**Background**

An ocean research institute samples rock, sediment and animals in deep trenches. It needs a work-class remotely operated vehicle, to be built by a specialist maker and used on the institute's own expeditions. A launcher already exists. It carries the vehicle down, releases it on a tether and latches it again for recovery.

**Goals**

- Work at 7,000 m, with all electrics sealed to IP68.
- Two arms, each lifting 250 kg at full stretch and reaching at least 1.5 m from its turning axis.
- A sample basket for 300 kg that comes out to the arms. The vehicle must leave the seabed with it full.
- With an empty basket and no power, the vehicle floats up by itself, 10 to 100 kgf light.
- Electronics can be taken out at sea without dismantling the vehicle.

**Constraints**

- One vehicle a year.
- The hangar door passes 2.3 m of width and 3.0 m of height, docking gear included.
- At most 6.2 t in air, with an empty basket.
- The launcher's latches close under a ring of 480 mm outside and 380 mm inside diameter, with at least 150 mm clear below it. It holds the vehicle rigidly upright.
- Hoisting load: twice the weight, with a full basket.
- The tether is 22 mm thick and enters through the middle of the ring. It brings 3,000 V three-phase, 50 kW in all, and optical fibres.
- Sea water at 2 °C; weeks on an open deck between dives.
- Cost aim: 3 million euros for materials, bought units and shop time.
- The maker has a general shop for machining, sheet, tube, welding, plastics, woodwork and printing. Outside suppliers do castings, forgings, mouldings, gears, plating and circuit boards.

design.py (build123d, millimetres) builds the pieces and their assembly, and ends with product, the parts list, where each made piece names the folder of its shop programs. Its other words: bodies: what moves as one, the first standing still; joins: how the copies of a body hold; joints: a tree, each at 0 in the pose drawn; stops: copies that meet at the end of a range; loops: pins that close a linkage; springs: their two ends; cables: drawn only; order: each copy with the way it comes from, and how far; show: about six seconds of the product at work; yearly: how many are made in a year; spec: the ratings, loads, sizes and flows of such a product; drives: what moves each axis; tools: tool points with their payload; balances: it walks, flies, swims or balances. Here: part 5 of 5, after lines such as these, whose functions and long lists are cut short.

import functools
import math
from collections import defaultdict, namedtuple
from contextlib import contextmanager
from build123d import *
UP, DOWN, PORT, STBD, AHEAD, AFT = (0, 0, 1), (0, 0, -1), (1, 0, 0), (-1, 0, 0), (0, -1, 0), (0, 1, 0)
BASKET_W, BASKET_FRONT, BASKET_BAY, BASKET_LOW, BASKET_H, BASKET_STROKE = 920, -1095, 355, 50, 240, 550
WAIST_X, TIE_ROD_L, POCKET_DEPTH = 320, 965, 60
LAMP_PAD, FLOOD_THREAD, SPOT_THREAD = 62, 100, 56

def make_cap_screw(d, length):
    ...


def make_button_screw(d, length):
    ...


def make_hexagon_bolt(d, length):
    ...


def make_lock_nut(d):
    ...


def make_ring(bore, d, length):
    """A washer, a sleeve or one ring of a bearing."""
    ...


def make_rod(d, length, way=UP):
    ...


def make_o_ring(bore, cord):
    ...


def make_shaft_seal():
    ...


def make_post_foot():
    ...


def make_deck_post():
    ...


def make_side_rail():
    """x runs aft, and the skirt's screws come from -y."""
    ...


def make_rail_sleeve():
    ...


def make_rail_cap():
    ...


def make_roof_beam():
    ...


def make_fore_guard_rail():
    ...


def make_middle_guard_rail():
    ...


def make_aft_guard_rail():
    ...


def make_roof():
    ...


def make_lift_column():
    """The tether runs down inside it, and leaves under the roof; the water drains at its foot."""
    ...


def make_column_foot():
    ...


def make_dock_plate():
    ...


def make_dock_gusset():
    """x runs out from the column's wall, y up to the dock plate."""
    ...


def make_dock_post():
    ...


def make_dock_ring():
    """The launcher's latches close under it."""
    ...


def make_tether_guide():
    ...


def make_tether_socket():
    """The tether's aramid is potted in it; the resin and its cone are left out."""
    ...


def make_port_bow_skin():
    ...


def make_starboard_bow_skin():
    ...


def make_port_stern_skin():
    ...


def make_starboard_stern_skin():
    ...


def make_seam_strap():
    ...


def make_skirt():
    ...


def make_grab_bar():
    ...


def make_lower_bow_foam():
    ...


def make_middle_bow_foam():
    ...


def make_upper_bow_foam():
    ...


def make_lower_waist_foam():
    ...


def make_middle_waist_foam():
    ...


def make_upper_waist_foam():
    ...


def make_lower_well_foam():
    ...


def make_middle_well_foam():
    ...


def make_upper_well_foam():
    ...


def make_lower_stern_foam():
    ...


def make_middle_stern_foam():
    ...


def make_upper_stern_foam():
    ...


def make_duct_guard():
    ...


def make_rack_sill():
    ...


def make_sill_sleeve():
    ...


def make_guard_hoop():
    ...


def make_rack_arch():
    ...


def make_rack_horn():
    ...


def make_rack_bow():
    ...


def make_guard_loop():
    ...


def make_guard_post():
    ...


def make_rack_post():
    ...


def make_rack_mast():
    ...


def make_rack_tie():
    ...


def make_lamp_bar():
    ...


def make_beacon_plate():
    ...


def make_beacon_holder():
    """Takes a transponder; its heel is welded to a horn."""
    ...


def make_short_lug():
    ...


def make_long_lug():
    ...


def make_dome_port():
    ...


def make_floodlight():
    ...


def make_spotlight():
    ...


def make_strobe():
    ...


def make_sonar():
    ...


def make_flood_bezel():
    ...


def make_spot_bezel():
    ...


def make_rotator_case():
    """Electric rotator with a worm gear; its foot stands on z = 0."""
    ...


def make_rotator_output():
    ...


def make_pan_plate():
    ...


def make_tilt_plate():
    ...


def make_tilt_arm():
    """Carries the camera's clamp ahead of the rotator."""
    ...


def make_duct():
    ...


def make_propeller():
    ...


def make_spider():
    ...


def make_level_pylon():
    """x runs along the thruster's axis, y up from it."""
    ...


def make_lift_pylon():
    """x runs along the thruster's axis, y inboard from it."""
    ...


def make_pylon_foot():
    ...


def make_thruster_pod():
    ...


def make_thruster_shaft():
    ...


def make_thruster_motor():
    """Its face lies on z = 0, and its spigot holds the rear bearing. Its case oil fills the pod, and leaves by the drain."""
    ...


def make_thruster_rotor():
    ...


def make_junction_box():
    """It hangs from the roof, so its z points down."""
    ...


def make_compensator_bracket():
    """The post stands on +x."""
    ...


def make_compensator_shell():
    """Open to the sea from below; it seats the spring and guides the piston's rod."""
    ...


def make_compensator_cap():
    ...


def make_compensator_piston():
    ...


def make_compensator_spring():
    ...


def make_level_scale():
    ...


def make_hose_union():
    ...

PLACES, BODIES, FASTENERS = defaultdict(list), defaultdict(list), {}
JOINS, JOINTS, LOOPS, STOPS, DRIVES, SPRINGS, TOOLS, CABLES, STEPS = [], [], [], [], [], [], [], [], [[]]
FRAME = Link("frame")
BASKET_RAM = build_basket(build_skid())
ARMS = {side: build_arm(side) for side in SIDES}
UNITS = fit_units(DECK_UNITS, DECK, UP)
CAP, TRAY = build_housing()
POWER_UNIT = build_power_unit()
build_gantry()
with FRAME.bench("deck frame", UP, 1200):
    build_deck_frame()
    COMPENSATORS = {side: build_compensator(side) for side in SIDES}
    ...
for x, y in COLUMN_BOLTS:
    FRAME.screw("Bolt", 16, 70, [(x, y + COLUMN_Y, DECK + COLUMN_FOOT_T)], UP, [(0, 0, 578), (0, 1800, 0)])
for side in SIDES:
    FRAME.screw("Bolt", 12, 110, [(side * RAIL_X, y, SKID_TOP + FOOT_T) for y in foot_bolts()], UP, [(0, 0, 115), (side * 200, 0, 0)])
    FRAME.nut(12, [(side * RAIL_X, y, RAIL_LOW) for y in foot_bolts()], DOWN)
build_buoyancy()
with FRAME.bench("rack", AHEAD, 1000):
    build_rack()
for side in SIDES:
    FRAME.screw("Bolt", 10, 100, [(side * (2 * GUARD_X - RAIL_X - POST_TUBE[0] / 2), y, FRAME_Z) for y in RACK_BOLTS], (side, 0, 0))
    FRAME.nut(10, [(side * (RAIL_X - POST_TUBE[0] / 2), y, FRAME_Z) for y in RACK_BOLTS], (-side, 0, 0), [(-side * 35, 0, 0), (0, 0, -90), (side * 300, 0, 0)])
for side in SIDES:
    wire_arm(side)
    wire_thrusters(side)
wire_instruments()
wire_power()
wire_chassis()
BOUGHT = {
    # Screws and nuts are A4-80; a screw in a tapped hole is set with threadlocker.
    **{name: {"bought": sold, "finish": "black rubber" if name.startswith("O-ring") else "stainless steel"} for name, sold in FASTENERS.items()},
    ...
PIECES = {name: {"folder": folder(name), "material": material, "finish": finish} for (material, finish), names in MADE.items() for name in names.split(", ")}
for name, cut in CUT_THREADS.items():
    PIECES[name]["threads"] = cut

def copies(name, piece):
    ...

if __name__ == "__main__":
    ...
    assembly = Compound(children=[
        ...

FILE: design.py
        *copies("Dome port", make_dome_port()),  # Dome port
        *copies("Side rail", make_side_rail()),  # Side rail
        *copies("Roof beam", make_roof_beam()),  # Roof beam
        *copies("Roof", make_roof()),  # Roof
        *copies("Rail sleeve", make_rail_sleeve()),  # Rail sleeve
        *copies("Rail cap", make_rail_cap()),  # Rail cap
        *copies("Deck post", make_deck_post()),  # Deck post
        *copies("Fore guard rail", make_fore_guard_rail()),  # Fore guard rail
        *copies("Middle guard rail", make_middle_guard_rail()),  # Middle guard rail
        *copies("Aft guard rail", make_aft_guard_rail()),  # Aft guard rail
        *copies("Post foot", make_post_foot()),  # Post foot
        *copies("Compensator bracket", make_compensator_bracket()),  # Compensator bracket
        *copies("Duct guard", make_duct_guard()),  # Duct guard
        *copies("Lift column", make_lift_column()),  # Lift column
        *copies("Column foot", make_column_foot()),  # Column foot
        *copies("Dock plate", make_dock_plate()),  # Dock plate
        *copies("Dock gusset", make_dock_gusset()),  # Dock gusset
        *copies("Tether guide", make_tether_guide()),  # Tether guide
        *copies("Dock post", make_dock_post()),  # Dock post
        *copies("Dock ring", make_dock_ring()),  # Dock ring
        *copies("Tether socket", make_tether_socket()),  # Tether socket
        *copies("Compensator shell", make_compensator_shell()),  # Compensator shell
        *copies("Compensator spring", make_compensator_spring()),  # Compensator spring
        *copies("Compensator piston", make_compensator_piston()),  # Compensator piston
        *copies("Compensator cap", make_compensator_cap()),  # Compensator cap
        *copies("Hose union", make_hose_union()),  # Hose union
        *copies("Level scale", make_level_scale()),  # Level scale
        *copies("Junction box", make_junction_box()),  # Junction box
        *copies("Spider", make_spider()),  # Spider
        *copies("Level pylon", make_level_pylon()),  # Level pylon
        *copies("Pylon foot", make_pylon_foot()),  # Pylon foot
        *copies("Thruster pod", make_thruster_pod()),  # Thruster pod
        *copies("Thruster shaft", make_thruster_shaft()),  # Thruster shaft
        *copies("Thruster bearing inner ring", make_ring(25, 33.6, 15)),  # Thruster bearing inner ring
        *copies("Thruster bearing outer ring", make_ring(33.6, 52, 15)),  # Thruster bearing outer ring
        *copies("Shaft seal", make_shaft_seal()),  # Shaft seal
        *copies("Thruster motor", make_thruster_motor()),  # Thruster motor
        *copies("Thruster motor rotor", make_thruster_rotor()),  # Thruster motor rotor
        *copies("Propeller", make_propeller()),  # Propeller
        *copies("Large washer", make_ring(13.5, 44, 4)),  # Large washer
        *copies("Duct", make_duct()),  # Duct
        *copies("Lift pylon", make_lift_pylon()),  # Lift pylon
        *copies("Rotator", make_rotator_case()),  # Rotator
        *copies("Rotator output", make_rotator_output()),  # Rotator output
        *copies("Pan plate", make_pan_plate()),  # Pan plate
        *copies("Tilt plate", make_tilt_plate()),  # Tilt plate
        *copies("Tilt arm", make_tilt_arm()),  # Tilt arm
        *copies("Tie rod", make_rod(12, TIE_ROD_L, DOWN)),  # Tie rod
        *copies("Lower bow foam", make_lower_bow_foam()),  # Lower bow foam
        *copies("Lower waist foam", make_lower_waist_foam()),  # Lower waist foam
        *copies("Lower well foam", make_lower_well_foam()),  # Lower well foam
        *copies("Lower stern foam", make_lower_stern_foam()),  # Lower stern foam
        *copies("Middle bow foam", make_middle_bow_foam()),  # Middle bow foam
        *copies("Middle waist foam", make_middle_waist_foam()),  # Middle waist foam
        *copies("Middle well foam", make_middle_well_foam()),  # Middle well foam
        *copies("Middle stern foam", make_middle_stern_foam()),  # Middle stern foam
        *copies("Upper bow foam", make_upper_bow_foam()),  # Upper bow foam
        *copies("Upper waist foam", make_upper_waist_foam()),  # Upper waist foam
        *copies("Upper well foam", make_upper_well_foam()),  # Upper well foam
        *copies("Upper stern foam", make_upper_stern_foam()),  # Upper stern foam
        *copies("Port bow skin", make_port_bow_skin()),  # Port bow skin
        *copies("Seam strap", make_seam_strap()),  # Seam strap
        *copies("Grab bar", make_grab_bar()),  # Grab bar
        *copies("Port stern skin", make_port_stern_skin()),  # Port stern skin
        *copies("Skirt", make_skirt()),  # Skirt
        *copies("Skirt washer", make_ring(4.3, 9, 0.8)),  # Skirt washer
        *copies("Starboard bow skin", make_starboard_bow_skin()),  # Starboard bow skin
        *copies("Starboard stern skin", make_starboard_stern_skin()),  # Starboard stern skin
        *copies("Rack sill", make_rack_sill()),  # Rack sill
        *copies("Sill sleeve", make_sill_sleeve()),  # Sill sleeve
        *copies("Rack post", make_rack_post()),  # Rack post
        *copies("Rack mast", make_rack_mast()),  # Rack mast
        *copies("Rack arch", make_rack_arch()),  # Rack arch
        *copies("Beacon plate", make_beacon_plate()),  # Beacon plate
        *copies("Rack tie", make_rack_tie()),  # Rack tie
        *copies("Guard post", make_guard_post()),  # Guard post
        *copies("Guard hoop", make_guard_hoop()),  # Guard hoop
        *copies("Rack horn", make_rack_horn()),  # Rack horn
        *copies("Lamp bar", make_lamp_bar()),  # Lamp bar
        *copies("Beacon holder", make_beacon_holder()),  # Beacon holder
        *copies("Rack bow", make_rack_bow()),  # Rack bow
        *copies("Guard loop", make_guard_loop()),  # Guard loop
        *copies("Short lug", make_short_lug()),  # Short lug
        *copies("Long lug", make_long_lug()),  # Long lug
        *copies("Floodlight", make_floodlight()),  # Floodlight
        *copies("Flood window", make_rod(FLOOD_THREAD - 3.2, 8)),  # Flood window
        *copies("Flood bezel", make_flood_bezel()),  # Flood bezel
        *copies("Sonar", make_sonar()),  # Sonar
        *copies("Strobe", make_strobe()),  # Strobe
        *copies("Spot window", make_rod(SPOT_THREAD - 3.2, 8)),  # Spot window
        *copies("Spot bezel", make_spot_bezel()),  # Spot bezel
        *copies("Spotlight", make_spotlight()),  # Spotlight
        *copies("Bolt M8x30", make_hexagon_bolt(8, 30)),  # Bolt M8x30
        *copies("Bolt M10x16", make_hexagon_bolt(10, 16)),  # Bolt M10x16
        *copies("Bolt M10x20", make_hexagon_bolt(10, 20)),  # Bolt M10x20
        *copies("Bolt M10x25", make_hexagon_bolt(10, 25)),  # Bolt M10x25
        *copies("Bolt M10x100", make_hexagon_bolt(10, 100)),  # Bolt M10x100
        *copies("Bolt M12x40", make_hexagon_bolt(12, 40)),  # Bolt M12x40
        *copies("Bolt M12x110", make_hexagon_bolt(12, 110)),  # Bolt M12x110
        *copies("Bolt M16x70", make_hexagon_bolt(16, 70)),  # Bolt M16x70
        *copies("Button screw M4x12", make_button_screw(4, 12)),  # Button screw M4x12
        *copies("Button screw M5x10", make_button_screw(5, 10)),  # Button screw M5x10
        *copies("Button screw M6x12", make_button_screw(6, 12)),  # Button screw M6x12
        *copies("Button screw M6x20", make_button_screw(6, 20)),  # Button screw M6x20
        *copies("Button screw M6x25", make_button_screw(6, 25)),  # Button screw M6x25
        *copies("Button screw M8x16", make_button_screw(8, 16)),  # Button screw M8x16
        *copies("Button screw M8x25", make_button_screw(8, 25)),  # Button screw M8x25
        *copies("Button screw M8x30", make_button_screw(8, 30)),  # Button screw M8x30
        *copies("Button screw M10x25", make_button_screw(10, 25)),  # Button screw M10x25
        *copies("Cap screw M3x20", make_cap_screw(3, 20)),  # Cap screw M3x20
        *copies("Cap screw M4x12", make_cap_screw(4, 12)),  # Cap screw M4x12
        *copies("Cap screw M5x16", make_cap_screw(5, 16)),  # Cap screw M5x16
        *copies("Cap screw M5x20", make_cap_screw(5, 20)),  # Cap screw M5x20
        *copies("Cap screw M5x30", make_cap_screw(5, 30)),  # Cap screw M5x30
        *copies("Cap screw M6x16", make_cap_screw(6, 16)),  # Cap screw M6x16
        *copies("Cap screw M6x20", make_cap_screw(6, 20)),  # Cap screw M6x20
        *copies("Cap screw M6x30", make_cap_screw(6, 30)),  # Cap screw M6x30
        *copies("Cap screw M6x35", make_cap_screw(6, 35)),  # Cap screw M6x35
        *copies("Cap screw M8x20", make_cap_screw(8, 20)),  # Cap screw M8x20
        *copies("Cap screw M8x30", make_cap_screw(8, 30)),  # Cap screw M8x30
        *copies("Cap screw M8x40", make_cap_screw(8, 40)),  # Cap screw M8x40
        *copies("Cap screw M8x50", make_cap_screw(8, 50)),  # Cap screw M8x50
        *copies("Cap screw M10x25", make_cap_screw(10, 25)),  # Cap screw M10x25
        *copies("Cap screw M10x35", make_cap_screw(10, 35)),  # Cap screw M10x35
        *copies("Cap screw M10x50", make_cap_screw(10, 50)),  # Cap screw M10x50
        *copies("Cap screw M12x35", make_cap_screw(12, 35)),  # Cap screw M12x35
        *copies("Cap screw M12x50", make_cap_screw(12, 50)),  # Cap screw M12x50
        *copies("Lock nut M6", make_lock_nut(6)),  # Lock nut M6
        *copies("Lock nut M10", make_lock_nut(10)),  # Lock nut M10
        *copies("Lock nut M12", make_lock_nut(12)),  # Lock nut M12
        *copies("O-ring 19x3", make_o_ring(19, 3)),  # O-ring 19x3
        *copies("O-ring 41x3", make_o_ring(41, 3)),  # O-ring 41x3
        *copies("O-ring 45x3", make_o_ring(45, 3)),  # O-ring 45x3
        *copies("O-ring 51x3", make_o_ring(51, 3)),  # O-ring 51x3
        *copies("O-ring 59x3", make_o_ring(59, 3)),  # O-ring 59x3
        *copies("O-ring 79x3", make_o_ring(79, 3)),  # O-ring 79x3
        *copies("O-ring 85x3", make_o_ring(85, 3)),  # O-ring 85x3
        *copies("O-ring 95x3", make_o_ring(95, 3)),  # O-ring 95x3
        *copies("O-ring 99x3", make_o_ring(99, 3)),  # O-ring 99x3
        *copies("O-ring 105x3", make_o_ring(105, 3)),  # O-ring 105x3
        *copies("O-ring 126x3", make_o_ring(126, 3)),  # O-ring 126x3
        *copies("O-ring 297x5", make_o_ring(297, 5)),  # O-ring 297x5
    ])

PROPELLERS = [f"{name} thruster" for name in THRUSTERS]


def spin(turns):
    return {joint: 360 * turns for joint in [*PROPELLERS, "pump"]}


product = {
    "name": "Deep-sea work ROV",
    "yearly": 1,
    "pieces": {**PIECES, **BOUGHT},
    "bodies": {"frame": [], **BODIES},
    "joins": JOINS,
    "joints": JOINTS,
    "loops": LOOPS,
    "stops": STOPS,
    "springs": SPRINGS,
    "drives": DRIVES,
    "tools": TOOLS,
    "balances": True,

    # Supply rails, all from the tether's 3000 V three-phase, 16 A, through the fuses and contactor of the main junction box (Junction box-3):
    #   3000 V 11 A to the pump motor (20 mm lead); 3000 V 1 A to the transformer (14 mm lead).
    #   230 V from the transformer (12 mm leads): 5 A to the power supply in the housing, and 2 A to each side box, whose contactors feed the lamps (9 mm leads).
    #   24 V 40 A from the power supply to the telemetry unit and the three driver boards.
    # Earth: the tether's earth core ends on the main box's bar; every lead has an earth core, and the frame a lead and bolt of its own (8 mm).
    #   A ground-fault trip on the ship switches the tether off. The sea cools motor, transformer and oil, and the housing through its ribs.
    # Drivers, eight outputs of 0.8 A each: boards 2 and 3 work the coils of the two thruster valve packs. Board 1 works, in the side boxes, the contactors
    #   for lamps, cameras, sonar, gyro, rotators and arm valve packs; 24 V and the telemetry unit's data reach these in the same 12 mm leads.
    # Oil at 207 bar, 110 l/min, goes from the pump through the filter to four valve packs, and back through the reservoir. The pump's case drains to the reservoir by a 16 mm hose.
    #   Each thruster motor takes 32 l/min at 1000 rpm by two 16 mm hoses from its side's pack, and has a 10 mm drain; the basket cylinder has two hoses from the port pack.
    #   From its arm valve pack, each shoulder, elbow and pitch cylinder and yaw actuator has two 9 mm hoses, and each azimuth cylinder, roll motor and grip piston two of 6 mm; each wrist has a drain.
    #   The wires of the position sensors run beside these hoses to the pack's controller, and are not drawn apart
    #   The two compensators keep the side boxes and their oil-filled leads 0.5 bar above the sea.
    # The fibre (9 mm lead) links the telemetry unit to the ship. The stop button is on the ship: it drops the 3000 V, and the valves centre and lock.
    # Hoses and leads are tied to the frame and the links; the ties are left out
    "cables": CABLES,
    "order": STEPS[0],
    "show": [
        {"move": {**spin(1), "port shoulder": -45, "port elbow": 65, "port pitch": 35, "starboard shoulder": -25, "starboard elbow": 55, "starboard pitch": 45, "camera tilt": 15}, "seconds": 1.5},
        {"move": {**spin(2), "port shoulder": -75, "port elbow": 70, "port pitch": 15, "port roll": 60, "starboard azimuth": 25, "starboard yaw": 30, "starboard roll": 90, "camera pan": 25}, "seconds": 1.2},
        {"move": {**spin(3), "port grip": -16, "starboard grip": -15}, "seconds": 0.7},
        {"move": {**spin(4), "port shoulder": -10, "port elbow": 20, "port pitch": 10, "port azimuth": -55, "port yaw": -20, "starboard azimuth": -20, "starboard yaw": -20, "camera pan": 10, "camera tilt": 30}, "seconds": 1.6},
        {"move": {**spin(5), "port grip": 0, "starboard grip": 0}, "seconds": 0.6},
        {"move": {**spin(6), "basket": -BASKET_STROKE, "port azimuth": 0, "port yaw": 0, "port roll": 0}, "seconds": 1.4},
    ],
    "spec": {"grams": 5500000, "size": [2040, None, 2660], "volts": 3000, "watts": 50000, "ip": 68, "depth_m": 7000},
}
